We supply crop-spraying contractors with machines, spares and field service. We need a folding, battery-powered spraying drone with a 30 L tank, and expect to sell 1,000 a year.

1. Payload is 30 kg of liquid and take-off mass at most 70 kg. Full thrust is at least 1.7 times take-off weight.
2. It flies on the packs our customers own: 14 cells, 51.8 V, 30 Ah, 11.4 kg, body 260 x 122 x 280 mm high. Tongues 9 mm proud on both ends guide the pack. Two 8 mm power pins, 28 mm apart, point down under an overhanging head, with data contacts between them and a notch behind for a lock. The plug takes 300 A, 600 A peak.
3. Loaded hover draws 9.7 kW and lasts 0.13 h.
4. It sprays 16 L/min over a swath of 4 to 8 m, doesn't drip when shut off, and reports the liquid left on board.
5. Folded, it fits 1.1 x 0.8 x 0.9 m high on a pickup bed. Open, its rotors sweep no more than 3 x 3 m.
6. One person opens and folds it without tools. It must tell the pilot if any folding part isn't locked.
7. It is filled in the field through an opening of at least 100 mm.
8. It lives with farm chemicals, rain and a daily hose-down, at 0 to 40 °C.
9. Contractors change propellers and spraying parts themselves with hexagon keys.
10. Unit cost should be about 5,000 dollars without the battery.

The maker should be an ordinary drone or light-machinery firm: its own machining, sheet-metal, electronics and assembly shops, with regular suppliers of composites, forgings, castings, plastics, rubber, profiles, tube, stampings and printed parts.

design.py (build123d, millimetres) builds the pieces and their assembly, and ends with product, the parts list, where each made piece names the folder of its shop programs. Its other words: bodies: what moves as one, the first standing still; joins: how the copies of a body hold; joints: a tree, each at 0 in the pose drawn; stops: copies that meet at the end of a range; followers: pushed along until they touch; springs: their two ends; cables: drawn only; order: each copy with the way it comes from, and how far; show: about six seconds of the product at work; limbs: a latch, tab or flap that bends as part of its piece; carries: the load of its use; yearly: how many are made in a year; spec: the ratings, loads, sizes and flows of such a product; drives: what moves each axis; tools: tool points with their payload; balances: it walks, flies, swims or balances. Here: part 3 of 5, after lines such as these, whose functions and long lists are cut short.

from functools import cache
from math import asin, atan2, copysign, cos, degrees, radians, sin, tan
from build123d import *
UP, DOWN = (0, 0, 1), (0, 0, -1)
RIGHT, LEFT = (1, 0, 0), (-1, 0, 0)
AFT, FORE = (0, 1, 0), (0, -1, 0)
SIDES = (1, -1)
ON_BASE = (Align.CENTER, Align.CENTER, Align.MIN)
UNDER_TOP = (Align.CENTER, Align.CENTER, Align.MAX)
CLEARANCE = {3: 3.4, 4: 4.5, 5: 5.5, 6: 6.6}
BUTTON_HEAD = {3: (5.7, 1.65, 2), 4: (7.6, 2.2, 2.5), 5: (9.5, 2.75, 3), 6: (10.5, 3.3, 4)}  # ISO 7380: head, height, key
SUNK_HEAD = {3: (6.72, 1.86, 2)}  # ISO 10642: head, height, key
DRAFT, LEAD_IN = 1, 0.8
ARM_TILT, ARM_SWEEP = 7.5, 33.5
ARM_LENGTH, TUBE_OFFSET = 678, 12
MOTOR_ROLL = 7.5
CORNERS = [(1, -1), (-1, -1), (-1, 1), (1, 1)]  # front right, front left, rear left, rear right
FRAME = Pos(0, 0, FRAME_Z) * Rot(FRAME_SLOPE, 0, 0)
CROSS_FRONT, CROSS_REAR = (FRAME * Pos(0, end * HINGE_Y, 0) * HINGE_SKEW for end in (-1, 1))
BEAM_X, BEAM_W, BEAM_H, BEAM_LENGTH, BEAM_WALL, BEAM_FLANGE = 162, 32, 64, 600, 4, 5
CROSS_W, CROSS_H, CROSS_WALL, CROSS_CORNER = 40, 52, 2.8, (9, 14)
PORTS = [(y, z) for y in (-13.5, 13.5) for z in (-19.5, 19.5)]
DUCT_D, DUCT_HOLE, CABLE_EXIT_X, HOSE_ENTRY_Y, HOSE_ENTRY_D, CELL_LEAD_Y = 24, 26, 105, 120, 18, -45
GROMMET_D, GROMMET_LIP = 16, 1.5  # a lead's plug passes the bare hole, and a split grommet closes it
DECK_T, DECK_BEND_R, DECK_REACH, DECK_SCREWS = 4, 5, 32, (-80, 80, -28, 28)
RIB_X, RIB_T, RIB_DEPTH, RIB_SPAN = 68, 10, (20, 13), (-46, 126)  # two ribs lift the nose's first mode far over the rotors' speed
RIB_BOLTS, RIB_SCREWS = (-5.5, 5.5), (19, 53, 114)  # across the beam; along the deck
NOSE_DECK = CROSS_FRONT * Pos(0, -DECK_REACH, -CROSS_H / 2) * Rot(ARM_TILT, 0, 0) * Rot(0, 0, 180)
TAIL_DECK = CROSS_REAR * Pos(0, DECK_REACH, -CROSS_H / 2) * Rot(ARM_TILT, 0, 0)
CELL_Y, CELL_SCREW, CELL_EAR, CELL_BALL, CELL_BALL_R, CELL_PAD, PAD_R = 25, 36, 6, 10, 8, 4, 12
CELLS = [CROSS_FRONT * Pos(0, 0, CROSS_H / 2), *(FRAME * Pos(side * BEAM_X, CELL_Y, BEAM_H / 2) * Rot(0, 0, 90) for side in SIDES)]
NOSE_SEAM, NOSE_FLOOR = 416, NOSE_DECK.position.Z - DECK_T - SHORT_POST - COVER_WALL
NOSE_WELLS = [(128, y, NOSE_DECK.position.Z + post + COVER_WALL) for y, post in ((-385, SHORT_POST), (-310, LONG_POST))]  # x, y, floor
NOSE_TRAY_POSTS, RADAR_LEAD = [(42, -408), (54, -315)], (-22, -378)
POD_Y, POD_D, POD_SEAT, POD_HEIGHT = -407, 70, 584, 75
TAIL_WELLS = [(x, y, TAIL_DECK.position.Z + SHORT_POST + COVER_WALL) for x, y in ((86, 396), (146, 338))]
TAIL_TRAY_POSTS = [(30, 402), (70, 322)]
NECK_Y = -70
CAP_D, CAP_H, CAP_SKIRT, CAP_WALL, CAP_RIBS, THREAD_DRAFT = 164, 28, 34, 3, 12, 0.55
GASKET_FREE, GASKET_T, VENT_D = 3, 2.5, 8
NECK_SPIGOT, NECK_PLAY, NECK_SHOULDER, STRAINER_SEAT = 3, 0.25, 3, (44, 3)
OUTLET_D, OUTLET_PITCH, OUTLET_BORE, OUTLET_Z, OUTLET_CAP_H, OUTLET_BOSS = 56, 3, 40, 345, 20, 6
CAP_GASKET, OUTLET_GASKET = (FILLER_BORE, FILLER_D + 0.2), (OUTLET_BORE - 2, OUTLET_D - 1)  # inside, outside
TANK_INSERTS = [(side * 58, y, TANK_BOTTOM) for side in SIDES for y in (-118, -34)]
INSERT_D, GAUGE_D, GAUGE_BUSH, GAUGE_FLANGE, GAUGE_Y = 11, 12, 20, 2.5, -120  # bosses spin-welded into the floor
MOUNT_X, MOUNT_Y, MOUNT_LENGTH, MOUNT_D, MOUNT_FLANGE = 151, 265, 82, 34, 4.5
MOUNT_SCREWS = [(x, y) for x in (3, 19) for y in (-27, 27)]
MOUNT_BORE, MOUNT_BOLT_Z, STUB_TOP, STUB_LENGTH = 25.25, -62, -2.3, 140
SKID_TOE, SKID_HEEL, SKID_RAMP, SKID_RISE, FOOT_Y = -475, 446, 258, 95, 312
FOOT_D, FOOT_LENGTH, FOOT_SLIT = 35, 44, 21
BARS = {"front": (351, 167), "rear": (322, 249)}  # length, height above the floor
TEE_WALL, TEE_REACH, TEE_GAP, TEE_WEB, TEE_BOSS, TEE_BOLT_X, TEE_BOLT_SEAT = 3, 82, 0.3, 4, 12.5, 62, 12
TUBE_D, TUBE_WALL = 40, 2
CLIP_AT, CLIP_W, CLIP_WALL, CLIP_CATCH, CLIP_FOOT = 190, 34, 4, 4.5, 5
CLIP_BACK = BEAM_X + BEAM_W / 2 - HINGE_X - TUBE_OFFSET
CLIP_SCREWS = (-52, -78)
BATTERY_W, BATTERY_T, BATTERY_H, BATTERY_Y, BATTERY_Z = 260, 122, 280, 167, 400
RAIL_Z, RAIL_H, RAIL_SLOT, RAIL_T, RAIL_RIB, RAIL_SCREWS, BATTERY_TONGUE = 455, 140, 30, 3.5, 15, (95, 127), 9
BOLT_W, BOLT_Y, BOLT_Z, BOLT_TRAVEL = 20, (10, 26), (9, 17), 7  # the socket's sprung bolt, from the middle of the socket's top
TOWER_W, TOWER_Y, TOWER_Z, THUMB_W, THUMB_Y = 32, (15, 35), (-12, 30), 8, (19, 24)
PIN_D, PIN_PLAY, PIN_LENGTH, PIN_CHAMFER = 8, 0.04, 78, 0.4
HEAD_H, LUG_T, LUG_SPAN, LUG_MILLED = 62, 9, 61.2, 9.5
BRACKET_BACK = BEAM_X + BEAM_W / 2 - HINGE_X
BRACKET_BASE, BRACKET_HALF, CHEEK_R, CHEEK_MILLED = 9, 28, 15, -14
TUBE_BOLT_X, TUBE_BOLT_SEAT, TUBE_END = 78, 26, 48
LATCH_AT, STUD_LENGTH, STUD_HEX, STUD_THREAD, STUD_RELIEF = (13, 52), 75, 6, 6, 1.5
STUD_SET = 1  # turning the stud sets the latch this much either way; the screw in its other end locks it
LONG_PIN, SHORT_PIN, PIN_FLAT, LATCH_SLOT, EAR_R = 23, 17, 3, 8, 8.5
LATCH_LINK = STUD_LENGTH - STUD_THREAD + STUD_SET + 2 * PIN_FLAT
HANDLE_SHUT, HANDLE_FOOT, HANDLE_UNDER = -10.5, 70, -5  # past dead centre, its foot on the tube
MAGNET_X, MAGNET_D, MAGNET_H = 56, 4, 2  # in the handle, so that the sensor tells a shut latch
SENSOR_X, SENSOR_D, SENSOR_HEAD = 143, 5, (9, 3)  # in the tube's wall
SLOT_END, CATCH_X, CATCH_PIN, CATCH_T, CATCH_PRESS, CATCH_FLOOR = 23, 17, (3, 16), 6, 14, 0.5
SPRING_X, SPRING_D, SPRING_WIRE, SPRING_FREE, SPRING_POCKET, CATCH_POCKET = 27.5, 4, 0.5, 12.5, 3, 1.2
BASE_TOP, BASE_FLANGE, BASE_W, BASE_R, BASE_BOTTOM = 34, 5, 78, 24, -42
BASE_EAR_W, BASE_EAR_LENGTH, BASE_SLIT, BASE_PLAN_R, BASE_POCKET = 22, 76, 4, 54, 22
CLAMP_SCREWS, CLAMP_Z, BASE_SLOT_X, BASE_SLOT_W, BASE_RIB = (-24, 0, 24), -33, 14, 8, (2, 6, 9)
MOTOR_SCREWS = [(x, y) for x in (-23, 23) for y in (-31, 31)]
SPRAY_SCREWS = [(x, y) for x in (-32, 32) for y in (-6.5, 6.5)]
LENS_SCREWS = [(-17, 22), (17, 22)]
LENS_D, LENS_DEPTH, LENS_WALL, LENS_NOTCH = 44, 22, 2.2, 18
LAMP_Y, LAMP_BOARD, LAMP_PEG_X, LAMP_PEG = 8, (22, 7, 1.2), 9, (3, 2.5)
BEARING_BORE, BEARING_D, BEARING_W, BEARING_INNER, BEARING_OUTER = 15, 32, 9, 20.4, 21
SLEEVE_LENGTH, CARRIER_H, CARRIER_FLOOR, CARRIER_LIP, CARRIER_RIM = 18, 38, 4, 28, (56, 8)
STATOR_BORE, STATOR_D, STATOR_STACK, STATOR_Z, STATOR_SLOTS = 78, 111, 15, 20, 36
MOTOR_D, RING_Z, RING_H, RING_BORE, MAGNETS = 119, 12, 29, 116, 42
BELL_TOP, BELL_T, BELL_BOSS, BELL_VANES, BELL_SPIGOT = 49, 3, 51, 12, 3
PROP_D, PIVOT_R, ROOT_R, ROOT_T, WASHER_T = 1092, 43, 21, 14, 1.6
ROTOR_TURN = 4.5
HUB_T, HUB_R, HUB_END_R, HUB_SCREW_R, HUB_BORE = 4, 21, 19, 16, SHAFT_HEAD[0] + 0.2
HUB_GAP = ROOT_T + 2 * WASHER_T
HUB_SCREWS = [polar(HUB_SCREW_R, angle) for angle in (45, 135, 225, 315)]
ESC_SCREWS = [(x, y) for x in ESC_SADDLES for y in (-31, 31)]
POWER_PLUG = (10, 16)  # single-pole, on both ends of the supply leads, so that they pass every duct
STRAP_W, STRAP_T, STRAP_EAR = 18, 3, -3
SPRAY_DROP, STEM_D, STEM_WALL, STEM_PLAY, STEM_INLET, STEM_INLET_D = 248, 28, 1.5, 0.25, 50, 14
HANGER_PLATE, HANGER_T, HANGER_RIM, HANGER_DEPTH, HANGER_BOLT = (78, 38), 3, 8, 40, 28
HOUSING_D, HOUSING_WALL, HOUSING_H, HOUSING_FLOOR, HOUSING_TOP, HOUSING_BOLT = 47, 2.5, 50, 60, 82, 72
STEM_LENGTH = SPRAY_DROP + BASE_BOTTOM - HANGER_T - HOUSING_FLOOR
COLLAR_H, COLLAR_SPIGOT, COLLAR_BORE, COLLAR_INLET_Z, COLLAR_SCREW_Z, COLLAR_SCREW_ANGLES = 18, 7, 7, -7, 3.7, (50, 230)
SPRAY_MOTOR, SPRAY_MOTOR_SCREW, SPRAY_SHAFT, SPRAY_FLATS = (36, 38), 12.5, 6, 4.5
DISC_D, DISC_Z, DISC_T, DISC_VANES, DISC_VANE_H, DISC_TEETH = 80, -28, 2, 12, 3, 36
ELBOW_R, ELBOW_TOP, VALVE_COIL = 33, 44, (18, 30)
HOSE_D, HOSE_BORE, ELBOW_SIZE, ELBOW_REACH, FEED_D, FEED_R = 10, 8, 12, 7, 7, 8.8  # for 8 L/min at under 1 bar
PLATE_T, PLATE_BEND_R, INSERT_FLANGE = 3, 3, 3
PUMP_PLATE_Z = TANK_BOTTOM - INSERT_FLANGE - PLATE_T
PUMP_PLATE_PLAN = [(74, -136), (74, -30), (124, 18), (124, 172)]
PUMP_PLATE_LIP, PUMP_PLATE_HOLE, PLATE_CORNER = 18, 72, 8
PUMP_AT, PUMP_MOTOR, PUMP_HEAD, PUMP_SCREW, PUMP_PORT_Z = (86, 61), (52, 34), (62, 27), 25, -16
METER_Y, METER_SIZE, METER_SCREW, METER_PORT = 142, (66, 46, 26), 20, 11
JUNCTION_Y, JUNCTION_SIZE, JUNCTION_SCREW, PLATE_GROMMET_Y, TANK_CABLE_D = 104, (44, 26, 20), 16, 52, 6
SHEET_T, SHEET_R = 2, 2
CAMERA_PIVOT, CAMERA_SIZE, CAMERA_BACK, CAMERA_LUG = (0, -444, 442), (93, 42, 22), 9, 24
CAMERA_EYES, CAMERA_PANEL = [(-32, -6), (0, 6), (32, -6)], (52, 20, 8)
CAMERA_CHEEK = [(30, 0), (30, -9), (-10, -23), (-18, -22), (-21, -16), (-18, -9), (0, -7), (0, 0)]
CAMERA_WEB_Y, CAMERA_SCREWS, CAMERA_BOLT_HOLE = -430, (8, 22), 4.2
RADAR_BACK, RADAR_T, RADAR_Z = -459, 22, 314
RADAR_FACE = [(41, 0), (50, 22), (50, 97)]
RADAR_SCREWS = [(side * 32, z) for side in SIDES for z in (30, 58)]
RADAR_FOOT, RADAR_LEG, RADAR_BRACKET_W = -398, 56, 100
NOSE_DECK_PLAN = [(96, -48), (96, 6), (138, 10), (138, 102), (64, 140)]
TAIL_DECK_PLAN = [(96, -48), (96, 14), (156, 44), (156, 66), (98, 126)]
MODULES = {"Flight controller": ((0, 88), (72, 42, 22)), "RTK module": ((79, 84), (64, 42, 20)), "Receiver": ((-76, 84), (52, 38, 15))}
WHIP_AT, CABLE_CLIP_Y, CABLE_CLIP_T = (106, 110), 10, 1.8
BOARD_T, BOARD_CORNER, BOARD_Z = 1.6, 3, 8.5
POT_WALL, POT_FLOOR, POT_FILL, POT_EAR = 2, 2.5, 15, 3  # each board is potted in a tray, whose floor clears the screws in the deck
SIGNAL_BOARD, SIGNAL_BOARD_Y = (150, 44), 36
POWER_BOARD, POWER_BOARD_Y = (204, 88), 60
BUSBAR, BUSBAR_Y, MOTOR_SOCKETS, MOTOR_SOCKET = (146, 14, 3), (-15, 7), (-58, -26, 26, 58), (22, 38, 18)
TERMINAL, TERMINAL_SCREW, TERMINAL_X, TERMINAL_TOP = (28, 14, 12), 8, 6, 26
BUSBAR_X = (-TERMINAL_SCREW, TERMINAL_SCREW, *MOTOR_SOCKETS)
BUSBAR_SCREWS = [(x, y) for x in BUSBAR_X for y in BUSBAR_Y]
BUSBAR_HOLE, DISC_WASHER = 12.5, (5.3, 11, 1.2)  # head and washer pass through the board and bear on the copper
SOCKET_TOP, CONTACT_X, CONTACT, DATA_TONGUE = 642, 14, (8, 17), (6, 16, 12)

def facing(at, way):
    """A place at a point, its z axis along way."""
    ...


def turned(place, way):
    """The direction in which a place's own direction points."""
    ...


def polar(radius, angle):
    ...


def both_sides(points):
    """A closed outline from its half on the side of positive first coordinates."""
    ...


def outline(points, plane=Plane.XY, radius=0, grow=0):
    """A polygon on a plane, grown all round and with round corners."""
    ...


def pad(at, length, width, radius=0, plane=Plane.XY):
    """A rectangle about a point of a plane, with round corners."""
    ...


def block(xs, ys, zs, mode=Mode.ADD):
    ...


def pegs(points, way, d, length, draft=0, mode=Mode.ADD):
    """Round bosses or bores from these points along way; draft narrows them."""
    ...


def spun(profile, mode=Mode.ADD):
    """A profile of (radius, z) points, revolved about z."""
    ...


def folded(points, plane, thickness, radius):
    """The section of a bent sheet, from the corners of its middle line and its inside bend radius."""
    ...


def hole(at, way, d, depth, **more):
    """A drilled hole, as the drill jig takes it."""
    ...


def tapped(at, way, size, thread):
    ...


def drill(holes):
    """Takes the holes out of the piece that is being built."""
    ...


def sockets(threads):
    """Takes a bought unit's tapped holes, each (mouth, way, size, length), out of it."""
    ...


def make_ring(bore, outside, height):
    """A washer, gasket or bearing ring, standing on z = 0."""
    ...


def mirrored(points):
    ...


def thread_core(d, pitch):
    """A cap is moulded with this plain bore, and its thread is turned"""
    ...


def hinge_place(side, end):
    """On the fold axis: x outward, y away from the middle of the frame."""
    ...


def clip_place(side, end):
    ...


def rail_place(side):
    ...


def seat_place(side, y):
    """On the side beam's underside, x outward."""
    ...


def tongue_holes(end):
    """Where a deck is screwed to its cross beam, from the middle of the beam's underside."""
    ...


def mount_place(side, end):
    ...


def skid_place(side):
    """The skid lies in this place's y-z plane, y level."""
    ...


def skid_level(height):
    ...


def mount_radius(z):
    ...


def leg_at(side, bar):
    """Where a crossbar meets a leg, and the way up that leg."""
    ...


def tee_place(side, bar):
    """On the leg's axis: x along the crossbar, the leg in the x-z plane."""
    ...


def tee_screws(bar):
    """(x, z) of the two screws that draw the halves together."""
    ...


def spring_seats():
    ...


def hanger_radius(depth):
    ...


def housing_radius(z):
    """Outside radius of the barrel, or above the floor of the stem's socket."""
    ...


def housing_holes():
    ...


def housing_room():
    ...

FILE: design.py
@cache
def housing_moulding():
    with BuildPart() as housing:
        spun([(0, 0), *((housing_radius(z), z) for z in (0, HOUSING_H, HOUSING_FLOOR, HOUSING_TOP)), (0, HOUSING_TOP)])
        add(housing_room(), mode=Mode.SUBTRACT)
        pegs([(0, 0, HOUSING_FLOOR)], UP, STEM_D + STEM_PLAY, HOUSING_TOP, draft=-0.55, mode=Mode.SUBTRACT)
        Hole(9, HOUSING_TOP)
    return housing.part


@cache
def make_atomizer_housing():
    with BuildPart() as housing:
        add(housing_moulding())
        drill(housing_holes())
    return housing.part


def collar_profile():
    """(radius, z) from the top of the spigot down to the underside."""
    spigot, r = HOUSING_D / 2 - HOUSING_WALL - 0.15, HOUSING_D / 2 - 0.5
    return [(spigot - 0.5, COLLAR_SPIGOT), (spigot, COLLAR_SPIGOT - 0.5), (spigot, 0), (r, 0), (r, 4 - COLLAR_H), (r - 4, -COLLAR_H)]


def collar_holes():
    """The liquid enters at the side and falls onto the disc beside the shaft."""
    inlet = (HOUSING_D / 2 - 0.5, 0, COLLAR_INLET_Z)
    holes = [tapped(inlet, LEFT, ELBOW_SIZE, ELBOW_REACH + 1.5), hole((FEED_R, 0, -COLLAR_H), UP, FEED_D, COLLAR_H + COLLAR_INLET_Z + 3)]
    holes += [hole((0, side * SPRAY_MOTOR_SCREW, -COLLAR_H), UP, CLEARANCE[3], COLLAR_H + COLLAR_SPIGOT + 1, countersink=SUNK_HEAD[3][0]) for side in SIDES]
    return holes + [tapped((*polar(collar_profile()[1][0], angle), COLLAR_SCREW_Z), (*polar(-1, angle), 0), 3, 6.5) for angle in COLLAR_SCREW_ANGLES]


@cache
def make_spray_collar():
    with BuildPart() as collar:
        spun([(0, COLLAR_SPIGOT), *collar_profile(), (0, -COLLAR_H)])
        Hole(COLLAR_BORE / 2, 30)
        drill(collar_holes())
    return collar.part


def flatted_shaft(z, play=0):
    with BuildSketch(Plane.XY.offset(z)) as section:
        Circle(SPRAY_SHAFT / 2 + play)
        Rectangle(SPRAY_FLATS + 2 * play, 2 * SPRAY_SHAFT, mode=Mode.INTERSECT)
    return section.sketch


@cache
def make_spray_disc():
    """Vanes throw the liquid against the teeth on the rim."""
    with BuildPart() as disc:
        pegs([(0, 0, DISC_Z)], DOWN, DISC_D, DISC_T, draft=10)
        spun([(21.2, DISC_Z - DISC_T), (23.2, DISC_Z - DISC_T), (23, DISC_Z - DISC_T - 3), (21.4, DISC_Z - DISC_T - 3)])
        pegs([(0, 0, DISC_Z)], UP, 12, -DISC_Z - COLLAR_H - 1, draft=2)
        with PolarLocations(25, DISC_VANES), Locations((0, 0, DISC_Z)):
            Box(20, 1.4, DISC_VANE_H, rotation=(0, 0, 25), align=ON_BASE)
        with PolarLocations(DISC_D / 2 - 1.5, DISC_TEETH) as teeth:  # they also centre the cover
            for at in teeth.locations:
                extrude(at * Rot(0, 0, 45) * pad((0, 0, DISC_Z), 1.7, 1.7), DISC_VANE_H + 1.5, taper=1)
        extrude(flatted_shaft(DISC_Z, 0.03), 12, taper=-0.6, mode=Mode.SUBTRACT)
        Hole(CLEARANCE[3] / 2, 40)
    return disc.part


def disc_cover_skin():
    """(radius, z) of the cover's underside, from its mouth outward."""
    z = DISC_Z + DISC_VANE_H
    return [(14, z + 3.5), (22, z), (37.2, z)]


@cache
def make_disc_cover():
    under = disc_cover_skin()
    with BuildPart() as cover:
        spun(under + [(r, z + 1.8) for r, z in reversed(under)])
    return cover.part


SPRAY_MOTOR_THREADS = [((0, side * SPRAY_MOTOR_SCREW, COLLAR_SPIGOT), UP, 3, 6) for side in SIDES]
SPRAY_ROTOR_THREADS = [((0, 0, DISC_Z), UP, 3, 7)]


@cache
def make_spray_motor():
    with BuildPart() as motor:
        pegs([(0, 0, COLLAR_SPIGOT)], UP, *SPRAY_MOTOR)
        chamfer(motor.edges().sort_by(Axis.Z)[-1], 2)
        pegs([(0, 0, COLLAR_SPIGOT)], UP, SPRAY_SHAFT + 0.05, SPRAY_MOTOR[1] - 4, mode=Mode.SUBTRACT)
        sockets(SPRAY_MOTOR_THREADS)
    return motor.part


@cache
def make_spray_rotor():
    with BuildPart() as rotor:
        pegs([(0, 0, -COLLAR_H)], UP, SPRAY_SHAFT, COLLAR_H + COLLAR_SPIGOT + SPRAY_MOTOR[1] - 4.1)
        extrude(flatted_shaft(DISC_Z), -DISC_Z - COLLAR_H)
        sockets(SPRAY_ROTOR_THREADS)
    return rotor.part


@cache
def make_spray_elbow():
    """Bought swivelling push-in elbow; its M12 x 1 thread is coated with sealant. The solenoid valve in its leg
    stops the drip when it is shut, and holds no pressure back when it is open, so that the pump floods and clears its air."""
    seat = HOUSING_D / 2 - 0.5
    with BuildPart() as elbow:
        pegs([(seat - ELBOW_REACH, 0, COLLAR_INLET_Z)], RIGHT, ELBOW_SIZE, ELBOW_REACH)
        pegs([(seat, 0, COLLAR_INLET_Z)], RIGHT, 13, ELBOW_R - seat)
        pegs([(ELBOW_R, 0, COLLAR_INLET_Z - 7)], UP, 14, ELBOW_TOP - COLLAR_INLET_Z + 7)
        pegs([(ELBOW_R, 0, ELBOW_TOP - 8)], DOWN, *VALVE_COIL)
        pegs([(seat - ELBOW_REACH, 0, COLLAR_INLET_Z)], RIGHT, HOSE_BORE, ELBOW_R - seat + ELBOW_REACH + 1, mode=Mode.SUBTRACT)
        pegs([(ELBOW_R, 0, COLLAR_INLET_Z - 4.5)], UP, HOSE_BORE + 0.5, 60, mode=Mode.SUBTRACT)
        pegs([(ELBOW_R, 0, ELBOW_TOP)], DOWN, HOSE_D, 14, mode=Mode.SUBTRACT)
    return elbow.part


# ---------------------------------------------------------------- liquid system


def outlet_cap_hole():
    return tapped((0, 0, -OUTLET_BOSS), UP, 14, 12.5)


@cache
def outlet_cap_moulding():
    """Origin on its underside"""
    with BuildPart() as cap:
        pegs([(0, 0, 0)], UP, OUTLET_D + 2 * CAP_WALL, OUTLET_CAP_H, draft=-1.5)
        with PolarLocations(0, CAP_RIBS) as ribs:
            for at in ribs.locations:
                extrude(at * pad((OUTLET_D / 2 + CAP_WALL + 0.5, 0, OUTLET_CAP_H), 3.6, 3, 1), 2 - OUTLET_CAP_H, taper=1.5)
        pegs([(0, 0, OUTLET_CAP_H)], DOWN, thread_core(OUTLET_D, OUTLET_PITCH), OUTLET_CAP_H - CAP_WALL, draft=THREAD_DRAFT, mode=Mode.SUBTRACT)
        pegs([(0, 0, 0)], DOWN, 21, OUTLET_BOSS, draft=2)
        pegs([(0, 0, CAP_WALL)], DOWN, 12, OUTLET_BOSS, draft=DRAFT, mode=Mode.SUBTRACT)
    return cap.part


@cache
def make_outlet_cap():
    with BuildPart() as cap:
        add(outlet_cap_moulding())
        spun([(20, CAP_WALL), (OUTLET_D / 2, CAP_WALL), (OUTLET_D / 2, OUTLET_CAP_H), (20, OUTLET_CAP_H)], Mode.SUBTRACT)
        drill([outlet_cap_hole()])
    return cap.part


def make_cap_gasket():
    """It is squeezed to GASKET_T between cap and neck."""
    return make_ring(*CAP_GASKET, GASKET_FREE)


def make_outlet_gasket():
    return make_ring(*OUTLET_GASKET, GASKET_FREE)


@cache
def make_outlet_tee():
    """Bought push-in tee: M14 x 1.5 to two 12 mm hoses."""
    with BuildPart() as tee:
        pegs([(0, 0, 0)], UP, 14, 8)
        pegs([(0, 0, 0)], DOWN, 18, 9)
        pegs([(-28, 0, -9)], RIGHT, 16, 56)
        pegs([(-28, 0, -9)], RIGHT, 12, 56, mode=Mode.SUBTRACT)
        pegs([(0, 0, -9)], UP, 10, 20, mode=Mode.SUBTRACT)
    return tee.part

@cache
def make_strainer():
    """Bought mesh basket; the outlet's gasket holds its flange."""
    r, flange, height = OUTLET_BORE / 2 - 0.2, STRAINER_SEAT[0] / 2 - 0.2, STRAINER_SEAT[1]
    with BuildPart() as strainer:
        spun([(r - 1.5, 0), (flange, 0), (flange, height), (r, height), (17, 40), (0, 40), (0, 38.5), (15.6, 38.5), (r - 1.5, height)])
        with PolarLocations(18, 8), Locations((0, 0, 21)):
            Box(8, 8, 26, mode=Mode.SUBTRACT)
    return strainer.part


@cache
def make_cap_vent():
    with BuildPart() as vent:
        spun([(1.5, -CAP_WALL - 3), (VENT_D / 2 - 1, -CAP_WALL - 3), (VENT_D / 2 + 1, -CAP_WALL), (VENT_D / 2, -CAP_WALL), (VENT_D / 2, 0), (12, 0), (11, 3), (1.5, 3)])
    return vent.part


GAUGE_THREAD = ((0, 0, -GAUGE_FLANGE), UP, 14, 14)


@cache
def make_gauge_bush():
    """Bought polyethylene boss, M14 x 1.5; origin on its weld face."""
    with BuildPart() as bush:
        spun([(0, -GAUGE_FLANGE), (15, -GAUGE_FLANGE), (15, 0), (GAUGE_BUSH / 2, 0), (GAUGE_BUSH / 2, 14 - GAUGE_FLANGE), (0, 14 - GAUGE_FLANGE)])
        sockets([GAUGE_THREAD])
    return bush.part


@cache
def make_level_gauge():
    """Bought; origin on its flange, which holds the O-ring."""
    with BuildPart() as gauge:
        with BuildSketch(Plane.XY.offset(-2)):
            RegularPolygon(8.5, 6, major_radius=False)
        extrude(amount=-8.5)
        spun([(0, -2), (10.5, -2), (10.5, 0), (7, 0), (7, 14), (GAUGE_D / 2, 15), (GAUGE_D / 2, 325), (0, 325)])
    return gauge.part


INSERT_THREADS = [((0, 0, -INSERT_FLANGE), UP, 4, 10)]


@cache
def make_tank_insert():
    """Bought blind polyethylene boss with a threaded insert; origin on its weld face."""
    with BuildPart() as insert:
        spun([(0, -INSERT_FLANGE), (10, -INSERT_FLANGE), (10, 0), (INSERT_D / 2, 0), (INSERT_D / 2, 11), (0, 11)])
        sockets(INSERT_THREADS)
    return insert.part


def pump_plate_holes():
    """(x, y, diameter) of each hole."""
    screws = [(x + a * PUMP_SCREW, y + b * PUMP_SCREW) for x, y in mirrored([PUMP_AT]) for a in SIDES for b in SIDES]
    screws += [(x, y) for x, y, _ in TANK_INSERTS] + mirrored([(METER_SCREW, METER_Y), (JUNCTION_SCREW, JUNCTION_Y)])
    large = [(x, y, PUMP_MOTOR[0] + 1) for x, y in mirrored([PUMP_AT])] + [(0, NECK_Y, PUMP_PLATE_HOLE), (0, GAUGE_Y, 23), (0, PLATE_GROMMET_Y, HOSE_ENTRY_D)]
    return [(x, y, CLEARANCE[4]) for x, y in screws] + large


def pump_plate_plan(rear):
    with BuildSketch() as plan:
        add(outline(both_sides([*PUMP_PLATE_PLAN[:-1], (PUMP_PLATE_PLAN[-1][0], rear)])))
        fillet(plan.vertices().filter_by(lambda corner: corner.Y < rear - 1), PLATE_CORNER)
    return plan.sketch


@cache
def make_pump_plate():
    """Its underside is z = 0; a lip stiffens the rear edge."""
    front, rear, middle = PUMP_PLATE_PLAN[0][1], PUMP_PLATE_PLAN[-1][1], PLATE_T / 2
    with BuildPart() as plate:
        extrude(folded([(front, middle), (rear - middle, middle), (rear - middle, PLATE_T - PUMP_PLATE_LIP)], Plane.YZ, PLATE_T, PLATE_BEND_R), 150, both=True)
        extrude(pump_plate_plan(rear), PUMP_PLATE_LIP, both=True, mode=Mode.INTERSECT)
        for x, y, d in pump_plate_holes():
            pegs([(x, y, 0)], UP, d, PLATE_T, mode=Mode.SUBTRACT)
    return plate.part


PUMP_THREADS = [((a * PUMP_SCREW, b * PUMP_SCREW, 0), DOWN, 4, 7) for a in SIDES for b in SIDES]
METER_THREADS = [((side * METER_SCREW, 0, 0), DOWN, 4, 7) for side in SIDES]


@cache
def make_pump():
    """Bought pump: motor above z = 0, head below, inlet toward -y."""
    d, height = PUMP_HEAD
    with BuildPart() as pump:
        extrude(pad((0, 0, 0), d, d, 7), -9)
        spun([(0, 0), (d / 2, 0), (d / 2, 5 - height), (d / 2 - 5, -height), (0, -height)])
        pegs([(0, 0, 0)], UP, *PUMP_MOTOR)
        pegs([(*polar(22, angle), -height) for angle in range(0, 360, 90)], DOWN, 5.5, 1.5)
        for way, bore in ((FORE, 12), (AFT, HOSE_D)):
            pegs([(0, 0, PUMP_PORT_Z)], way, bore + 4, d / 2 + 8)
            pegs([(0, 0, PUMP_PORT_Z)], way, bore, d / 2 + 8, mode=Mode.SUBTRACT)
        pegs([(0, 0, PUMP_PORT_Z - 6.5)], UP, 44, 13, mode=Mode.SUBTRACT)
        pegs([(0, 0, PUMP_PORT_Z)], UP, 6.05, 44, mode=Mode.SUBTRACT)
        sockets(PUMP_THREADS)
    return pump.part


@cache
def make_pump_impeller():
    with BuildPart() as impeller:
        pegs([(0, 0, PUMP_PORT_Z - 3)], UP, 6, 46.9)
        pegs([(0, 0, PUMP_PORT_Z + 4.4)], UP, 40, 2)
        with PolarLocations(13, 6), Locations((0, 0, PUMP_PORT_Z + 4.4)):
            Box(13, 1.6, 7, rotation=(0, 0, 30), align=UNDER_TOP)
    return impeller.part


@cache
def make_flowmeter():
    """Bought meter with a U-shaped channel on each side; it hangs under z = 0."""
    length, width, height = METER_SIZE
    with BuildPart() as meter:
        extrude(pad((0, 0, 0), length, width, 5), -height)
        for side in SIDES:
            ports = [(side * 6, y, PUMP_PORT_Z) for y in (-METER_PORT, METER_PORT)]
            pegs(ports, (side, 0, 0), HOSE_D + 5, length / 2 + 4)
            pegs(ports, (side, 0, 0), HOSE_D, length / 2 + 4, mode=Mode.SUBTRACT)
            pegs([(side * 11, -METER_PORT, PUMP_PORT_Z)], AFT, HOSE_BORE, 2 * METER_PORT, mode=Mode.SUBTRACT)
        sockets(METER_THREADS)
    return meter.part


JUNCTION_THREADS = [((side * JUNCTION_SCREW, 0, 0), UP, 4, 7) for side in SIDES]


@cache
def make_tank_socket():
    """Bought sealed junction, standing on z = 0: the tank's cable plugs in behind, and four leads leave it."""
    length, width, height = JUNCTION_SIZE
    with BuildPart() as junction:
        extrude(pad((0, 0, 0), length, width, 4), height)
        pegs([(0, width / 2, height / 2)], AFT, 15, 22)
        sockets(JUNCTION_THREADS)
    return junction.part


@cache
def make_cable_clip():
    """Bought nylon P-clip for the tank's cable; it lies on z = 0, its loop along x."""
    r, loop = TANK_CABLE_D / 2, (-5, CABLE_CLIP_Y, TANK_CABLE_D / 2 + CABLE_CLIP_T)
    with BuildPart() as clip:
        block((-5, 5), (-5, CABLE_CLIP_Y), (0, CABLE_CLIP_T))
        pegs([loop], RIGHT, 2 * (r + CABLE_CLIP_T - 0.2), 10)
        pegs([loop], RIGHT, 2 * r, 10, mode=Mode.SUBTRACT)
        Hole(CLEARANCE[4] / 2)
    return clip.part


# ---------------------------------------------------------------- decks and electronics


def board_holes(size):
    return [(a * (size[0] / 2 - 6), b * (size[1] / 2 - 6)) for a in SIDES for b in SIDES]


def pot_ears(size):
    return [(a * (size[0] / 2 + 7), b * size[1] / 4) for a in SIDES for b in SIDES]


def on_deck(deck, points):
    """Points of the aircraft's plan, in a deck's coordinates."""
    return [((at := (deck.inverse() * Pos(x, y, 0)).position).X, at.Y) for x, y, *_ in points]


def module_screws(name):
    (x, y), (length, *_) = MODULES[name]
    return [(x + side * (length / 2 - 6), y) for side in SIDES]


def deck_holes(end):
    """The flat part's tapped holes and plain holes, each as (x, y, thread size)."""
    if end < 0:
        posts = on_deck(NOSE_DECK, mirrored(NOSE_WELLS + NOSE_TRAY_POSTS))
        small = [(x, y + SIGNAL_BOARD_Y) for x, y in pot_ears(SIGNAL_BOARD)] + on_deck(NOSE_DECK, [(0, CAMERA_WEB_Y + y) for y in CAMERA_SCREWS])
        plain = [(x, y, 3) for name in MODULES for x, y in module_screws(name)] + [(x, y, 4) for x, y in mirrored([WHIP_AT, *((RIB_X, y) for y in RIB_SCREWS)])]
    else:
        posts = on_deck(TAIL_DECK, mirrored(TAIL_WELLS + TAIL_TRAY_POSTS))
        small, plain = [(x, y + POWER_BOARD_Y) for x, y in pot_ears(POWER_BOARD)], []
    return [(x, y, 4) for x, y in posts] + [(x, y, 3) for x, y in small], plain


def deck_taps(end):
    return [tapped((x, y, 0), DOWN, size, DECK_T + 2) for x, y, size in deck_holes(end)[0]]


@cache
def make_deck(end):
    """A level plate whose tongue is bent to lie under the cross beam."""
    plan, tongue = NOSE_DECK_PLAN if end < 0 else TAIL_DECK_PLAN, Rot(-end * ARM_TILT, 0, 0)
    root = (tongue * Pos(0, plan[0][1], -DECK_T / 2)).position
    knee = (-end * DECK_T / 2 * tan(radians(ARM_TILT / 2)), -DECK_T / 2)
    with BuildPart() as deck:
        extrude(folded([(root.Y, root.Z), knee, (plan[-1][1], -DECK_T / 2)], Plane.YZ, DECK_T, DECK_BEND_R), 160, both=True)
        extrude(outline(both_sides([(plan[0][0], -60), *plan[1:]])), 20, both=True, mode=Mode.INTERSECT)
        pegs([(tongue * Pos(x, y - DECK_REACH, 0)).position for x, y in tongue_holes(end)], turned(tongue, DOWN), CLEARANCE[4], DECK_T, mode=Mode.SUBTRACT)
        for x, y, size in deck_holes(end)[1]:
            pegs([(x, y, 0)], DOWN, CLEARANCE[size], DECK_T, mode=Mode.SUBTRACT)
        drill(deck_taps(end))
    return deck.part


def under_tongue(y, depth):
    """A point so far under the nose deck's tongue, in the deck's coordinates."""
    return Vector(0, y, -DECK_T - depth).rotate(Axis.X, ARM_TILT)


def rib_outline():
    """(y, z) in the nose deck's coordinates."""
    (root, tip), (deep, shallow) = RIB_SPAN, RIB_DEPTH
    heel = [(at.Y, at.Z) for at in (under_tongue(root, 0), under_tongue(root, deep), under_tongue(CROSS_W / 2 - DECK_REACH, deep))]
    return [*heel, (30, -DECK_T - deep - 1), (tip, -DECK_T - shallow), (tip, -DECK_T), (DECK_T * tan(radians(ARM_TILT / 2)), -DECK_T)]


def rib_holes():
    down = under_tongue(0, 0).normalized()
    bolts = [hole(under_tongue(y - DECK_REACH, 0), down, CLEARANCE[4], RIB_DEPTH[0] + 1) for y in RIB_BOLTS]
    return bolts + [tapped((0, y, -DECK_T), DOWN, 4, 9) for y in RIB_SCREWS]


@cache
def make_deck_rib():
    with BuildPart() as rib:
        extrude(outline(rib_outline(), Plane.YZ), RIB_T / 2, both=True)
        drill(rib_holes())
    return rib.part


def post_threads(size, length):
    return [((0, 0, length), DOWN, size, 7)]


@cache
def make_post(size, length):
    """Bought hexagon spacer: it stands on z = 0, with a stud below and a thread in its top."""
    with BuildPart() as post:
        with BuildSketch():
            RegularPolygon((size + 3) / 2, 6, major_radius=False)
        extrude(amount=length)
        pegs([(0, 0, 0)], DOWN, size, 5)
        sockets(post_threads(size, length))
    return post.part


def bare_board(size, more=()):
    with BuildPart() as board:
        extrude(pad((0, 0, 0), *size, BOARD_CORNER), BOARD_T)
        pegs([(x, y, 0) for x, y in board_holes(size)], UP, 3.2, BOARD_T, mode=Mode.SUBTRACT)
        if more:
            pegs([(x, y, 0) for x, y in more], UP, BUSBAR_HOLE, BOARD_T, mode=Mode.SUBTRACT)
    return board.part


@cache
def make_signal_board():
    return bare_board(SIGNAL_BOARD)


@cache
def make_power_board():
    return bare_board(POWER_BOARD, BUSBAR_SCREWS)


@cache
def make_busbar():
    length, width, thickness = BUSBAR
    with BuildPart() as bar:
        extrude(pad((0, 0, 0), length, width, 2), thickness)
        pegs([(x, 0, 0) for x in BUSBAR_X], UP, CLEARANCE[5], thickness, mode=Mode.SUBTRACT)
    return bar.part


MOTOR_SOCKET_THREADS = [((0, y, 0), UP, 5, 9) for y in BUSBAR_Y]
TERMINAL_THREADS = [((side * TERMINAL_SCREW, 0, 0), UP, 5, 9) for side in SIDES]


@cache
def make_motor_socket():
    """Bought sealed socket with a keyed plug for each pole; it stands across both busbars."""
    width, length, height = MOTOR_SOCKET
    with BuildPart() as socket:
        extrude(pad((0, sum(BUSBAR_Y) / 2, 0), width, length, 8), height)
        pegs([(0, y, height) for y in BUSBAR_Y], UP, *POWER_PLUG)
        sockets(MOTOR_SOCKET_THREADS)
    return socket.part


@cache
def make_battery_terminal():
    """Bought; its two screws keep the lead from turning it."""
    length, width, height = TERMINAL
    with BuildPart() as terminal:
        extrude(pad((0, 0, 0), length, width, 2), height)
        pegs([(TERMINAL_X, 0, height)], UP, width - 1, TERMINAL_TOP - height, draft=2)
        sockets(TERMINAL_THREADS)
    return terminal.part


@cache
def pot_room(size, top):
    """The room in a board's tray, up to a height over the deck; the board lies on four pegs."""
    floor = POT_FLOOR + POT_WALL
    with BuildPart() as room:
        extrude(pad((0, 0, floor), size[0] + 0.6, size[1] + 0.6, BOARD_CORNER), top - floor, taper=-DRAFT)
        pegs([(x, y, floor) for x, y in board_holes(size)], UP, 5, BOARD_Z - floor, draft=2, mode=Mode.SUBTRACT)
        pegs([(x, y, BOARD_Z) for x, y in board_holes(size)], UP, 3, 2.5, draft=3, mode=Mode.SUBTRACT)
    return room.part


@cache
def pot_underside(size):
    with BuildPart() as room:
        extrude(pad((0, 0, 0), size[0] + 0.6, size[1] + 0.6, BOARD_CORNER), POT_FLOOR, taper=2)
    return room.part


@cache
def make_board_tray(size):
    """It stands on the deck, z = 0."""
    rim = POT_FILL + 1.5
    with BuildPart() as pot:
        extrude(pad((0, 0, 0), *(side + 2 * POT_WALL + 1.4 for side in size), BOARD_CORNER + POT_WALL), rim, taper=DRAFT)
        for x, y in pot_ears(size):
            extrude(pad((x - copysign(1.5, x), y, 0), 11, 9, 3), POT_EAR, taper=2)
        add([pot_room(size, rim), pot_underside(size)], mode=Mode.SUBTRACT)
        pegs([(x, y, 0) for x, y in pot_ears(size)], UP, CLEARANCE[3], POT_EAR, mode=Mode.SUBTRACT)
    return pot.part


@cache
def make_signal_potting():
    """Poured round the board, over its tracks and the feet of its sockets."""
    with BuildPart() as resin:
        add(pot_room(SIGNAL_BOARD, POT_FILL))
        add(Pos(0, 0, BOARD_Z) * make_signal_board(), mode=Mode.SUBTRACT)
    return resin.part


@cache
def make_power_potting():
    """It also buries the busbars and their screws."""
    bar, top = BOARD_Z + BOARD_T, BOARD_Z + BOARD_T + BUSBAR[2]
    with BuildPart() as resin:
        add(pot_room(POWER_BOARD, POT_FILL))
        add(Pos(0, 0, BOARD_Z) * make_power_board(), mode=Mode.SUBTRACT)
        pegs(at_level(BUSBAR_SCREWS, bar), DOWN, DISC_WASHER[1], DISC_WASHER[2] + BUTTON_HEAD[5][1], mode=Mode.SUBTRACT)
        for y in BUSBAR_Y:
            extrude(pad((0, y, bar), *BUSBAR[:2], 2), BUSBAR[2], mode=Mode.SUBTRACT)
            extrude(pad((0, y, top), *TERMINAL[:2], 2), POT_FILL, mode=Mode.SUBTRACT)
        for x in MOTOR_SOCKETS:
            extrude(pad((x, sum(BUSBAR_Y) / 2, top), *MOTOR_SOCKET[:2], 8), POT_FILL, mode=Mode.SUBTRACT)
    return resin.part


def module_threads(name):
    return [((x - MODULES[name][0][0], 0, 0), UP, 3, 6) for x, _ in module_screws(name)]


@cache
def make_module(name):
    length, width, height = MODULES[name][1]
    with BuildPart() as module:
        extrude(pad((0, 0, 0), length, width, 4), height)
        chamfer(module.edges().group_by(Axis.Z)[-1], 1.5)
        extrude(pad((0, 0, height), length - 26, 7), -2, mode=Mode.SUBTRACT)  # sockets
        sockets(module_threads(name))
    return module.part


WHIP_THREADS = [((0, 0, 0), UP, 4, 8)]


@cache
def make_whip_antenna():
    with BuildPart() as whip:
        spun([(0, 0), (5, 0), (5, 16), (4, 18), (3.2, 54), (0, 55)])
        sockets(WHIP_THREADS)
    return whip.part


@cache
def make_satellite_antenna():
    with BuildPart() as antenna:
        spun([(0, 0), (22, 0), (22, 12), (14, 16), (13, 56), (10, 59), (0, 59)])
    return antenna.part


@cache
def make_camera():
    """Bought camera with two lamps; origin on its tilt axis."""
    width, height, depth = CAMERA_SIZE
    with BuildPart() as camera:
        extrude(pad((0, 0, CAMERA_BACK), width, height, 15, Plane.XZ), depth)
        fillet(camera.edges().group_by(Axis.Y)[0], 4)
        pegs([(-CAMERA_LUG / 2, 0, 0)], RIGHT, 13, CAMERA_LUG)
        block((-CAMERA_LUG / 2, CAMERA_LUG / 2), (-CAMERA_BACK, 0), (-6.5, 6.5))
        block((3 - CAMERA_LUG / 2, CAMERA_LUG / 2 - 3), (-CAMERA_BACK, CAMERA_BACK), (0, 19))  # meets the bracket when tilted up
        pegs([(-CAMERA_LUG / 2, 0, 0)], RIGHT, 4.1, CAMERA_LUG, mode=Mode.SUBTRACT)
        extrude(pad((*CAMERA_EYES[1], CAMERA_BACK + depth), *CAMERA_PANEL, Plane.XZ), -1, mode=Mode.SUBTRACT)
        pegs([(x, -CAMERA_BACK - depth, z) for x, z in CAMERA_EYES], AFT, 15.1, 2, mode=Mode.SUBTRACT)
    return camera.part


@cache
def make_camera_glass():
    with BuildPart() as glass:
        pegs([(0, 0, 0)], UP, 15, 2)
    return glass.part


def camera_bracket_place():
    return Pos(0, CAMERA_WEB_Y, NOSE_DECK.position.Z - DECK_T)


def camera_bracket_pivot():
    at = Vector(CAMERA_PIVOT) - camera_bracket_place().position
    return at.Y, at.Z


@cache
def make_camera_bracket():
    x, top = CAMERA_LUG / 2 + SHEET_T / 2, -SHEET_T / 2
    with BuildPart() as bracket:
        extrude(folded([(-x, -30), (-x, top), (x, top), (x, -30)], Plane.XZ, SHEET_T, SHEET_R), 40, both=True)
        extrude(outline(CAMERA_CHEEK, Plane.YZ), 20, both=True, mode=Mode.INTERSECT)
        pegs([(-20, *camera_bracket_pivot())], RIGHT, CAMERA_BOLT_HOLE, 40, mode=Mode.SUBTRACT)
        pegs([(0, y, 0) for y in CAMERA_SCREWS], DOWN, CLEARANCE[3], SHEET_T, mode=Mode.SUBTRACT)
    return bracket.part


RADAR_THREADS = [((x, 0, z), FORE, 4, 7) for x, z in RADAR_SCREWS]


@cache
def make_radar():
    """Bought forward radar; origin at the foot of its back."""
    with BuildPart() as radar:
        extrude(outline(both_sides(RADAR_FACE), Plane.XZ, 5), RADAR_T)
        chamfer(radar.edges().group_by(Axis.Y)[0], 2)
        heads = [(x, -RADAR_T, z) for x, z in mirrored([(36, 7), (36, 90)])]
        pegs(heads, AFT, 7, 2, mode=Mode.SUBTRACT)
        pegs([(x, y + 0.5, z) for x, y, z in heads], AFT, 5.5, 2)
        sockets(RADAR_THREADS)
    return radar.part


@cache
def make_radar_bracket():
    """Origin on the outside of its corner, under the nose."""
    middle = SHEET_T / 2
    with BuildPart() as bracket:
        extrude(folded([(middle, -RADAR_LEG), (middle, -middle), (RADAR_FOOT - RADAR_BACK, -middle)], Plane.YZ, SHEET_T, SHEET_R), RADAR_BRACKET_W / 2, both=True)
        pegs([(x, y - RADAR_BACK, 0) for x, y in mirrored(NOSE_TRAY_POSTS[:1])], DOWN, CLEARANCE[4], SHEET_T, mode=Mode.SUBTRACT)
        pegs([(x, 0, RADAR_Z + z - NOSE_FLOOR) for x, z in RADAR_SCREWS], AFT, CLEARANCE[4], SHEET_T, mode=Mode.SUBTRACT)
    return bracket.part


@cache
def make_load_cell():
    with BuildPart() as cell:
        extrude(pad((0, 0, 0), 2 * CELL_SCREW + 14, 24, 6), CELL_EAR)
        extrude(pad((0, 0, 0), 48, 24, 6), CELL_BALL - 1)
        with Locations((0, 0, CELL_BALL)):
            Sphere(CELL_BALL_R)
        pegs([(side * CELL_SCREW, 0, 0) for side in SIDES], UP, CLEARANCE[4], CELL_EAR, mode=Mode.SUBTRACT)
    return cell.part


@cache
def make_weighing_pad():
    """The load cell's swivel pad; origin in the middle of the ball."""
    with BuildPart() as swivel:
        spun([(0, 4), (9, 4), (PAD_R, 8), (PAD_R, CELL_BALL_R + CELL_PAD), (0, CELL_BALL_R + CELL_PAD)])
        Sphere(CELL_BALL_R, mode=Mode.SUBTRACT)
    return swivel.part


@cache
def make_grommet(d, bore, wall):
    """Bought, for a hole of diameter d in a wall that stands on z = 0."""
    r, rim, lip = d / 2, d / 2 + 0.9, GROMMET_LIP
    with BuildPart() as grommet:
        spun([(bore / 2, -lip), (r, -lip), (rim, 0), (r, 0), (r, wall), (rim, wall), (r, wall + lip), (bore / 2, wall + lip)])
    return grommet.part


def socket_place():
    return CROSS_REAR * Pos(0, 0, CROSS_H / 2)


def socket_top():
    """The middle of the battery socket's level top."""
    return Pos(0, socket_place().position.Y, SOCKET_TOP)


@cache
def make_battery_socket():
    """Bought blind-mating socket; its foot lies on the cross beam, its contacts stand plumb, and its tower holds the bolt."""
    top, (d, length), (w, breadth, depth) = socket_place().inverse() * socket_top(), CONTACT, DATA_TONGUE
    contacts = [(side * CONTACT_X, 0, 0) for side in SIDES]
    with BuildPart() as body:
        extrude(pad((0, 0, 0), 56, 2 * TOWER_Y[0], 5), socket_place().position.Z - SOCKET_TOP - 5)
        block((-TOWER_W / 2, TOWER_W / 2), TOWER_Y, TOWER_Z)
        block((-BOLT_W / 2 - 0.2, BOLT_W / 2 + 0.2), (TOWER_Y[0], BOLT_Y[1] + BOLT_TRAVEL), (BOLT_Z[0] - 0.1, BOLT_Z[1] + 0.1), Mode.SUBTRACT)
        block((-THUMB_W / 2 - 0.2, THUMB_W / 2 + 0.2), (THUMB_Y[0], THUMB_Y[1] + BOLT_TRAVEL), (BOLT_Z[1], TOWER_Z[1]), Mode.SUBTRACT)
        pegs(contacts, DOWN, d + 0.1, length, mode=Mode.SUBTRACT)
        pegs(contacts, DOWN, d + 4.1, 2, draft=45, mode=Mode.SUBTRACT)
        extrude(pad((0, 0, 0), w + 0.6, breadth + 0.6, 1), -depth, mode=Mode.SUBTRACT)
    with BuildPart() as socket:
        add(top * body.part)
        split(bisect_by=Plane.XY)
        extrude(pad((0, 0, 0), 2 * CELL_SCREW + 14, 24, 6), CELL_EAR)
        pegs([(side * CELL_SCREW, 0, 0) for side in SIDES], UP, CLEARANCE[4], CELL_EAR, mode=Mode.SUBTRACT)
    return socket.part


@cache
def make_battery_latch():
    """The socket's sprung bolt. The pack pushes it back by its slope on the way in; the thumb draws it to free the pack."""
    (tip, heel), (low, high), knob = BOLT_Y, BOLT_Z, TOWER_Z[1] + 0.2
    with BuildPart() as bolt:
        extrude(outline([(tip, low), (heel, low), (heel, high), (tip + high - low - 1.5, high), (tip, low + 1.5)], Plane.YZ), BOLT_W / 2, both=True)
        block((-THUMB_W / 2, THUMB_W / 2), THUMB_Y, (high, knob))
        extrude(outline([(TOWER_Y[0] + 1, knob), (heel, knob), (heel, knob + 9), (heel - 3, knob + 9), (TOWER_Y[0] + 1, knob + 2)], Plane.YZ), BOLT_W / 2, both=True)
    return bolt.part


@cache
def make_battery():
    """Bought pack, standing on z = 0: tongues for the rails, a handle, and a head that plugs in behind with two power pins and a data tongue."""
    head, contact = SOCKET_TOP - BATTERY_Z + 1.5, socket_place().position.Y - BATTERY_Y
    tongue, rear = BATTERY_W / 2 + BATTERY_TONGUE, contact + TOWER_Y[0] - 0.5
    foot = RAIL_Z + RAIL_T - BATTERY_Z + (tongue - rail_place(1).position.X + RAIL_RIB) * tan(radians(DRAFT))
    with BuildPart() as pack:
        extrude(pad((0, 0, 0), BATTERY_W, BATTERY_T, 12), BATTERY_H)
        chamfer(pack.edges().group_by(Axis.Z)[-1] + pack.edges().group_by(Axis.Z)[0], 5)
        for x in range(-90, 91, 30):
            for y in SIDES:
                block((x - 8, x + 8), (y * (BATTERY_T / 2 - 2), y * BATTERY_T / 2), (20, head - 20), Mode.SUBTRACT)
        block((-tongue, tongue), (0.3 - RAIL_SLOT / 2, RAIL_SLOT / 2 - 0.3), (foot, head))
        extrude(pad((0, rear - 32, head), 98, 64, 10), BATTERY_H - head)
        ledge = SOCKET_TOP - BATTERY_Z + BOLT_Z[0] - 0.3
        block((-BOLT_W / 2 - 1, BOLT_W / 2 + 1), (contact + BOLT_Y[0] - 1, rear), (ledge, ledge + 10), Mode.SUBTRACT)  # for the socket's bolt
        pegs([(side * CONTACT_X, contact, head) for side in SIDES], DOWN, *CONTACT)
        extrude(pad((0, contact, head), *DATA_TONGUE[:2], 1), -DATA_TONGUE[2])
        chamfer(pack.edges().filter_by_position(Axis.Z, head - CONTACT[1], head - CONTACT[1]), 2)
        grip = [(78, BATTERY_H), (62, BATTERY_H + 25)]
        extrude(outline(both_sides(grip), Plane.XZ), 11, both=True)
        extrude(outline(both_sides([(60, BATTERY_H - 8), (52, BATTERY_H + 15)]), Plane.XZ, 4), 28, both=True, mode=Mode.SUBTRACT)
        pegs([(0, 92, BATTERY_H)], UP, 16, 1.5)  # power button
    return pack.part


# ---------------------------------------------------------------- where each copy stands

BEAMS = [FRAME * Pos(side * BEAM_X, 0, 0) for side in SIDES]
HINGES = [hinge_place(*corner) for corner in CORNERS]
ARMS = [hinge * Rot(0, 0, ARM_SWEEP) for hinge in HINGES]
RIGHTED = [Rot(0 if side * end > 0 else 180, 0, 0) for side, end in CORNERS]  # turns a hinge's z upward
PINS = [hinge * up for hinge, up in zip(HINGES, RIGHTED)]
LINKS = [arm * Pos(LATCH_AT) for arm in ARMS]
HANDLES = [link * Pos(LATCH_LINK, 0) * Rot(0, 0, HANDLE_SHUT) for link in LINKS]
MOTORS = [arm * Pos(ARM_LENGTH, TUBE_OFFSET) * Rot(side * MOTOR_ROLL, 0, 0) * up for arm, up, (side, _) in zip(ARMS, RIGHTED, CORNERS)]
STATORS = [motor * Pos(0, 0, BASE_TOP) for motor in MOTORS]
HANDS = [side * end for side, end in CORNERS]  # 1: the rotor turns anticlockwise
ROTORS = [stator * Rot(0, 0, hand * ROTOR_TURN) for stator, hand in zip(STATORS, HANDS)]
HUBS = [rotor * Pos(0, 0, BELL_BOSS) * Rot(0, 0, 90) for rotor in ROTORS]
PIVOTS = [hub * Rot(0, 0, half_turn) * Pos(PIVOT_R, 0, HUB_T + HUB_GAP / 2) for hub in HUBS for half_turn in (0, 180)]
LENSES = [motor * Plane.YZ.offset(TUBE_END).location for motor in MOTORS]
HANGERS = [motor * Pos(0, 0, BASE_BOTTOM) for motor in MOTORS[2:]]
SPRAYERS = [motor * Pos(0, 0, -SPRAY_DROP) for motor in MOTORS[2:]]
CLIPS = [clip_place(*corner) for corner in CORNERS]
MOUNTS = [mount_place(*corner) for corner in CORNERS]
TEES = {bar: [tee_place(side, bar) for side in SIDES] for bar in BARS}
RAILS = [rail_place(side) for side in SIDES]
PUMP_PLATE = Pos(0, 0, PUMP_PLATE_Z)
PUMPS = [PUMP_PLATE * Pos(at) for at in mirrored([PUMP_AT])]
METER = PUMP_PLATE * Pos(0, METER_Y)
JUNCTION = PUMP_PLATE * Pos(0, JUNCTION_Y, PLATE_T)
CROSS_BEAMS = [CROSS_FRONT * Rot(0, 0, 180), CROSS_REAR]
CABLE_CLIP = CROSS_REAR * Pos(DECK_SCREWS[-1], 0, -CROSS_H / 2 - DECK_T) * Rot(0, 180, 0)
OUTLET = Pos(0, NECK_Y, OUTLET_Z - GASKET_T - CAP_WALL)
POTS = [NOSE_DECK * Pos(0, SIGNAL_BOARD_Y), TAIL_DECK * Pos(0, POWER_BOARD_Y)]
SIGNAL, POWER = (pot * Pos(0, 0, BOARD_Z) for pot in POTS)
CAMERA = Pos(CAMERA_PIVOT)
RADAR = Pos(0, RADAR_BACK, RADAR_Z)
POD = Pos(0, POD_Y, POD_SEAT)
WORLD = Pos()


def each(places, *offsets):
    return [place * shift for place in places for shift in offsets]


def heads(places, points, way):
    """Screws or nuts at these points of each place, their heads toward way."""
    return each(places, *(facing(at, way) for at in points))


def at_level(points, z):
    return [(x, y, z) for x, y, *_ in points]


def stem_seats(end):
    """Where the bolts through each atomizer's stem bear, on the -y (-1) or +y (1) side of its own place."""
    lower = facing((0, end * housing_radius(HOUSING_BOLT), HOUSING_BOLT), (0, end, 0))
    upper = facing((0, end * hanger_radius(HANGER_BOLT), -HANGER_BOLT), (0, end, 0))
    return [at for hanger, sprayer in zip(HANGERS, SPRAYERS) for at in (sprayer * lower, hanger * upper)]


PLACES = {
    "Side beam right": BEAMS[:1],
    "Side beam left": BEAMS[1:],
    "Cross beam": CROSS_BEAMS,
    "Duct bush": heads(HINGES, [(BRACKET_BACK - BEAM_W, 0, 0)], LEFT) + heads(CROSS_BEAMS, mirrored([(CABLE_EXIT_X, CROSS_W / 2, 0)]), AFT),
    "Frame dowel": heads(HINGES, [(BRACKET_BACK - BEAM_W + BEAM_WALL, y, z) for y, z in PORTS], RIGHT),
    "Hinge bracket": HINGES,
    "Frame screw": heads(HINGES, [(BRACKET_BACK + BRACKET_BASE, y, z) for y, z in PORTS], RIGHT),
    "Cable seal": heads(HINGES, [(BRACKET_BACK + BRACKET_BASE, 0, 0)], RIGHT),
    "Hose grommet": each(BEAMS, Pos(0, HOSE_ENTRY_Y, -BEAM_H / 2)),
    "Lead grommet": each(BEAMS, Pos(0, CELL_LEAD_Y, BEAM_H / 2 - BEAM_FLANGE)),
    "Parking clip": CLIPS,
    "Clip screw": heads(CLIPS, [(CLIP_BACK + CLIP_FOOT, 0, z) for z in CLIP_SCREWS], RIGHT),
    "Battery rail": RAILS,
    "Rail screw": heads(RAILS, [(RAIL_T, 0, z) for z in RAIL_SCREWS], RIGHT),
    "Load cell": CELLS,
    "Weighing pad": [Pos((cell * Pos(0, 0, CELL_BALL)).position) for cell in CELLS],
    "Battery socket": [socket_place()],
    "Battery latch": [socket_top()],
    "Cell screw": heads([*CELLS, socket_place()], mirrored([(CELL_SCREW, 0, CELL_EAR)]), UP),
    "Battery": [Pos(0, BATTERY_Y, BATTERY_Z)],
    # landing gear
    "Gear mount": MOUNTS,
    "Mount screw": heads([seat_place(side, end * MOUNT_Y) for side, end in CORNERS], at_level(MOUNT_SCREWS, -MOUNT_FLANGE), DOWN),
    "Skid": [skid_place(side) for side in SIDES],
    "Skid bolt": heads(MOUNTS, [(0, -mount_radius(MOUNT_BOLT_Z), MOUNT_BOLT_Z)], FORE),
    "Skid nut": heads(MOUNTS, [(0, mount_radius(MOUNT_BOLT_Z), MOUNT_BOLT_Z)], AFT),

    "Foot": [skid_place(side) * Pos(0, end * FOOT_Y, skid_level(FOOT_D / 2)) * Rot(90, 0, 0) for side, end in CORNERS],
    "Crossbar front": [Pos(-leg_at(1, "front")[0].X, 0, 0) * TEES["front"][0]],
    "Crossbar rear": [Pos(-leg_at(1, "rear")[0].X, 0, 0) * TEES["rear"][0]],
    "Front tee half A": TEES["front"],
    "Front tee half B": TEES["front"],
    "Rear tee half A": TEES["rear"],
    "Rear tee half B": TEES["rear"],
    "Tee screw": [at for bar in BARS for at in heads(TEES[bar], [(x, -TEE_WEB, z) for x, z in tee_screws(bar)], FORE)],
    "Crossbar bolt": heads(TEES["front"] + TEES["rear"], [(TEE_BOLT_X, -TEE_BOLT_SEAT, 0)], FORE),
    "Crossbar nut": heads(TEES["front"] + TEES["rear"], [(TEE_BOLT_X, TEE_BOLT_SEAT, 0)], AFT),
    # arms
    "Arm head": ARMS,
    "Arm tube": [arm * Pos(0, TUBE_OFFSET) * up for arm, up in zip(ARMS, RIGHTED)],
    "Arm sensor": heads(ARMS, [(SENSOR_X, TUBE_OFFSET + TUBE_D / 2, 0)], AFT),
    "Tube plug": heads(ARMS, [(SENSOR_X, TUBE_OFFSET - TUBE_D / 2, 0)], FORE),
    "Tube bolt": [arm * Pos(TUBE_BOLT_X, TUBE_OFFSET) * up * Pos(0, 0, TUBE_BOLT_SEAT) for arm, up in zip(ARMS, RIGHTED)],
    "Tube nut": [arm * Pos(TUBE_BOLT_X, TUBE_OFFSET) * up * facing((0, 0, -TUBE_BOLT_SEAT), DOWN) for arm, up in zip(ARMS, RIGHTED)],
    "Hinge bush": each(PINS, Pos(0, 0, LUG_SPAN / 2), facing((0, 0, -LUG_SPAN / 2), DOWN)),
    "Cable drum": PINS,
    "Hinge pin": each(PINS, Pos(0, 0, PIN_LENGTH / 2)),
    "Hinge washer": heads(PINS, [(0, 0, -PIN_LENGTH / 2)], DOWN),
    "Hinge nut": heads(PINS, [(0, 0, -PIN_LENGTH / 2 - WASHER_T)], DOWN),
    "Latch pin long": LINKS,
    "Latch stud": each(LINKS, Plane.YZ.offset(PIN_FLAT + STUD_SET).location),
    "Latch pin short": each(LINKS, Pos(LATCH_LINK, 0)),
    "Latch screw": heads(LINKS, [(LATCH_LINK + PIN_FLAT, 0, 0)], RIGHT),
    "Latch handle": HANDLES,
    "Arm magnet": heads(HANDLES, [(MAGNET_X, HANDLE_UNDER + MAGNET_H, 0)], FORE),
    "Latch catch": HANDLES,
    "Catch pin": each(HANDLES, Pos(CATCH_X, 0, -CATCH_PIN[1] / 2)),
    "Catch spring": each(HANDLES, facing((SPRING_X, spring_seats()[0], 0), AFT)),
    # motor sets
    "Motor base": MOTORS,
    "Key screw": [motor * facing((0, -side * BASE_R, 0), (0, -side, 0)) for motor, (side, _) in zip(MOTORS, CORNERS)],
    "Clamp screw": heads(MOTORS, [(x, -BASE_EAR_W / 2, CLAMP_Z) for x in CLAMP_SCREWS], FORE),
    "Motor screw": heads(MOTORS, at_level(MOTOR_SCREWS, BASE_TOP - BASE_FLANGE), DOWN),
    "Stator carrier": STATORS,
    "Stator": each(STATORS, Pos(0, 0, STATOR_Z)),
    "Bearing outer ring": each(STATORS, Pos(0, 0, BEARING_W + SLEEVE_LENGTH), Pos()),
    "Bearing inner ring": each(STATORS, Pos(0, 0, BEARING_W + SLEEVE_LENGTH), Pos()),
    "Bearing sleeve": each(STATORS, Pos(0, 0, BEARING_W)),
    "Bearing spacer": each(STATORS, Pos(0, 0, BEARING_W)),
    "Rotor bell": ROTORS,
    "Magnet ring": each(STATORS, Pos(0, 0, RING_Z)),
    "Motor shaft": STATORS,
    "Shaft washer": heads(STATORS, [(0, 0, 0)], DOWN),
    "Shaft screw": heads(STATORS, [(0, 0, -WASHER_T)], DOWN),
    "Hub plate": each(HUBS, Pos(), Pos(0, 0, HUB_T + HUB_GAP)),
    "Hub spacer": each(HUBS, Pos(0, 0, HUB_T)),
    "Hub screw": heads(HUBS, at_level(HUB_SCREWS, 2 * HUB_T + HUB_GAP), UP),
    "Blade anticlockwise": [pivot for k, pivot in enumerate(PIVOTS) if HANDS[k // 2] > 0],
    "Blade clockwise": [pivot for k, pivot in enumerate(PIVOTS) if HANDS[k // 2] < 0],
    "Blade bush": PIVOTS,
    "Blade washer": each(PIVOTS, Pos(0, 0, -HUB_GAP / 2), Pos(0, 0, ROOT_T / 2)),
    "Blade pin": heads(PIVOTS, [(0, 0, -HUB_GAP / 2 - HUB_T)], DOWN),
    "Pivot washer": heads(PIVOTS, [(0, 0, HUB_GAP / 2 + HUB_T)], UP),
    "Blade screw": heads(PIVOTS, [(0, 0, HUB_GAP / 2 + HUB_T + WASHER_T)], UP),
    "Controller case": MOTORS,
    "Controller board": MOTORS,
    "Controller tray": MOTORS,
    "Controller strap": MOTORS,
    "Controller screw": heads(MOTORS, at_level(ESC_SCREWS, STRAP_EAR), DOWN),
    "Lamp lens": LENSES,
    "Lamp": each(LENSES, Pos(0, LAMP_Y, LENS_DEPTH - LENS_WALL - LAMP_PEG[1])),
    "Lens screw": heads(LENSES, at_level(LENS_SCREWS, LENS_WALL), UP),
    # atomizers
    "Atomizer bracket": HANGERS,
    "Atomizer screw": heads(HANGERS, at_level(SPRAY_SCREWS, -HANGER_RIM), DOWN),
    "Atomizer stem": each(SPRAYERS, Pos(0, 0, HOUSING_FLOOR)),
    "Stem grommet": heads(SPRAYERS, [(STEM_D / 2 - 3.5, 0, HOUSING_FLOOR + STEM_LENGTH - STEM_INLET)], RIGHT),
    "Stem bolt": stem_seats(-1),
    "Stem nut": stem_seats(1),
    "Atomizer housing": SPRAYERS,
    "Housing screw": each(SPRAYERS, *(Rot(0, 0, angle) * facing((housing_radius(COLLAR_SCREW_Z - 3), 0, COLLAR_SCREW_Z), RIGHT) for angle in COLLAR_SCREW_ANGLES)),
    "Spray collar": SPRAYERS,
    "Spray elbow": SPRAYERS,
    "Atomizer motor": SPRAYERS,
    "Atomizer rotor": SPRAYERS,
    "Collar screw": heads(SPRAYERS, [(0, side * SPRAY_MOTOR_SCREW, -COLLAR_H) for side in SIDES], DOWN),
    "Spray disc": SPRAYERS,
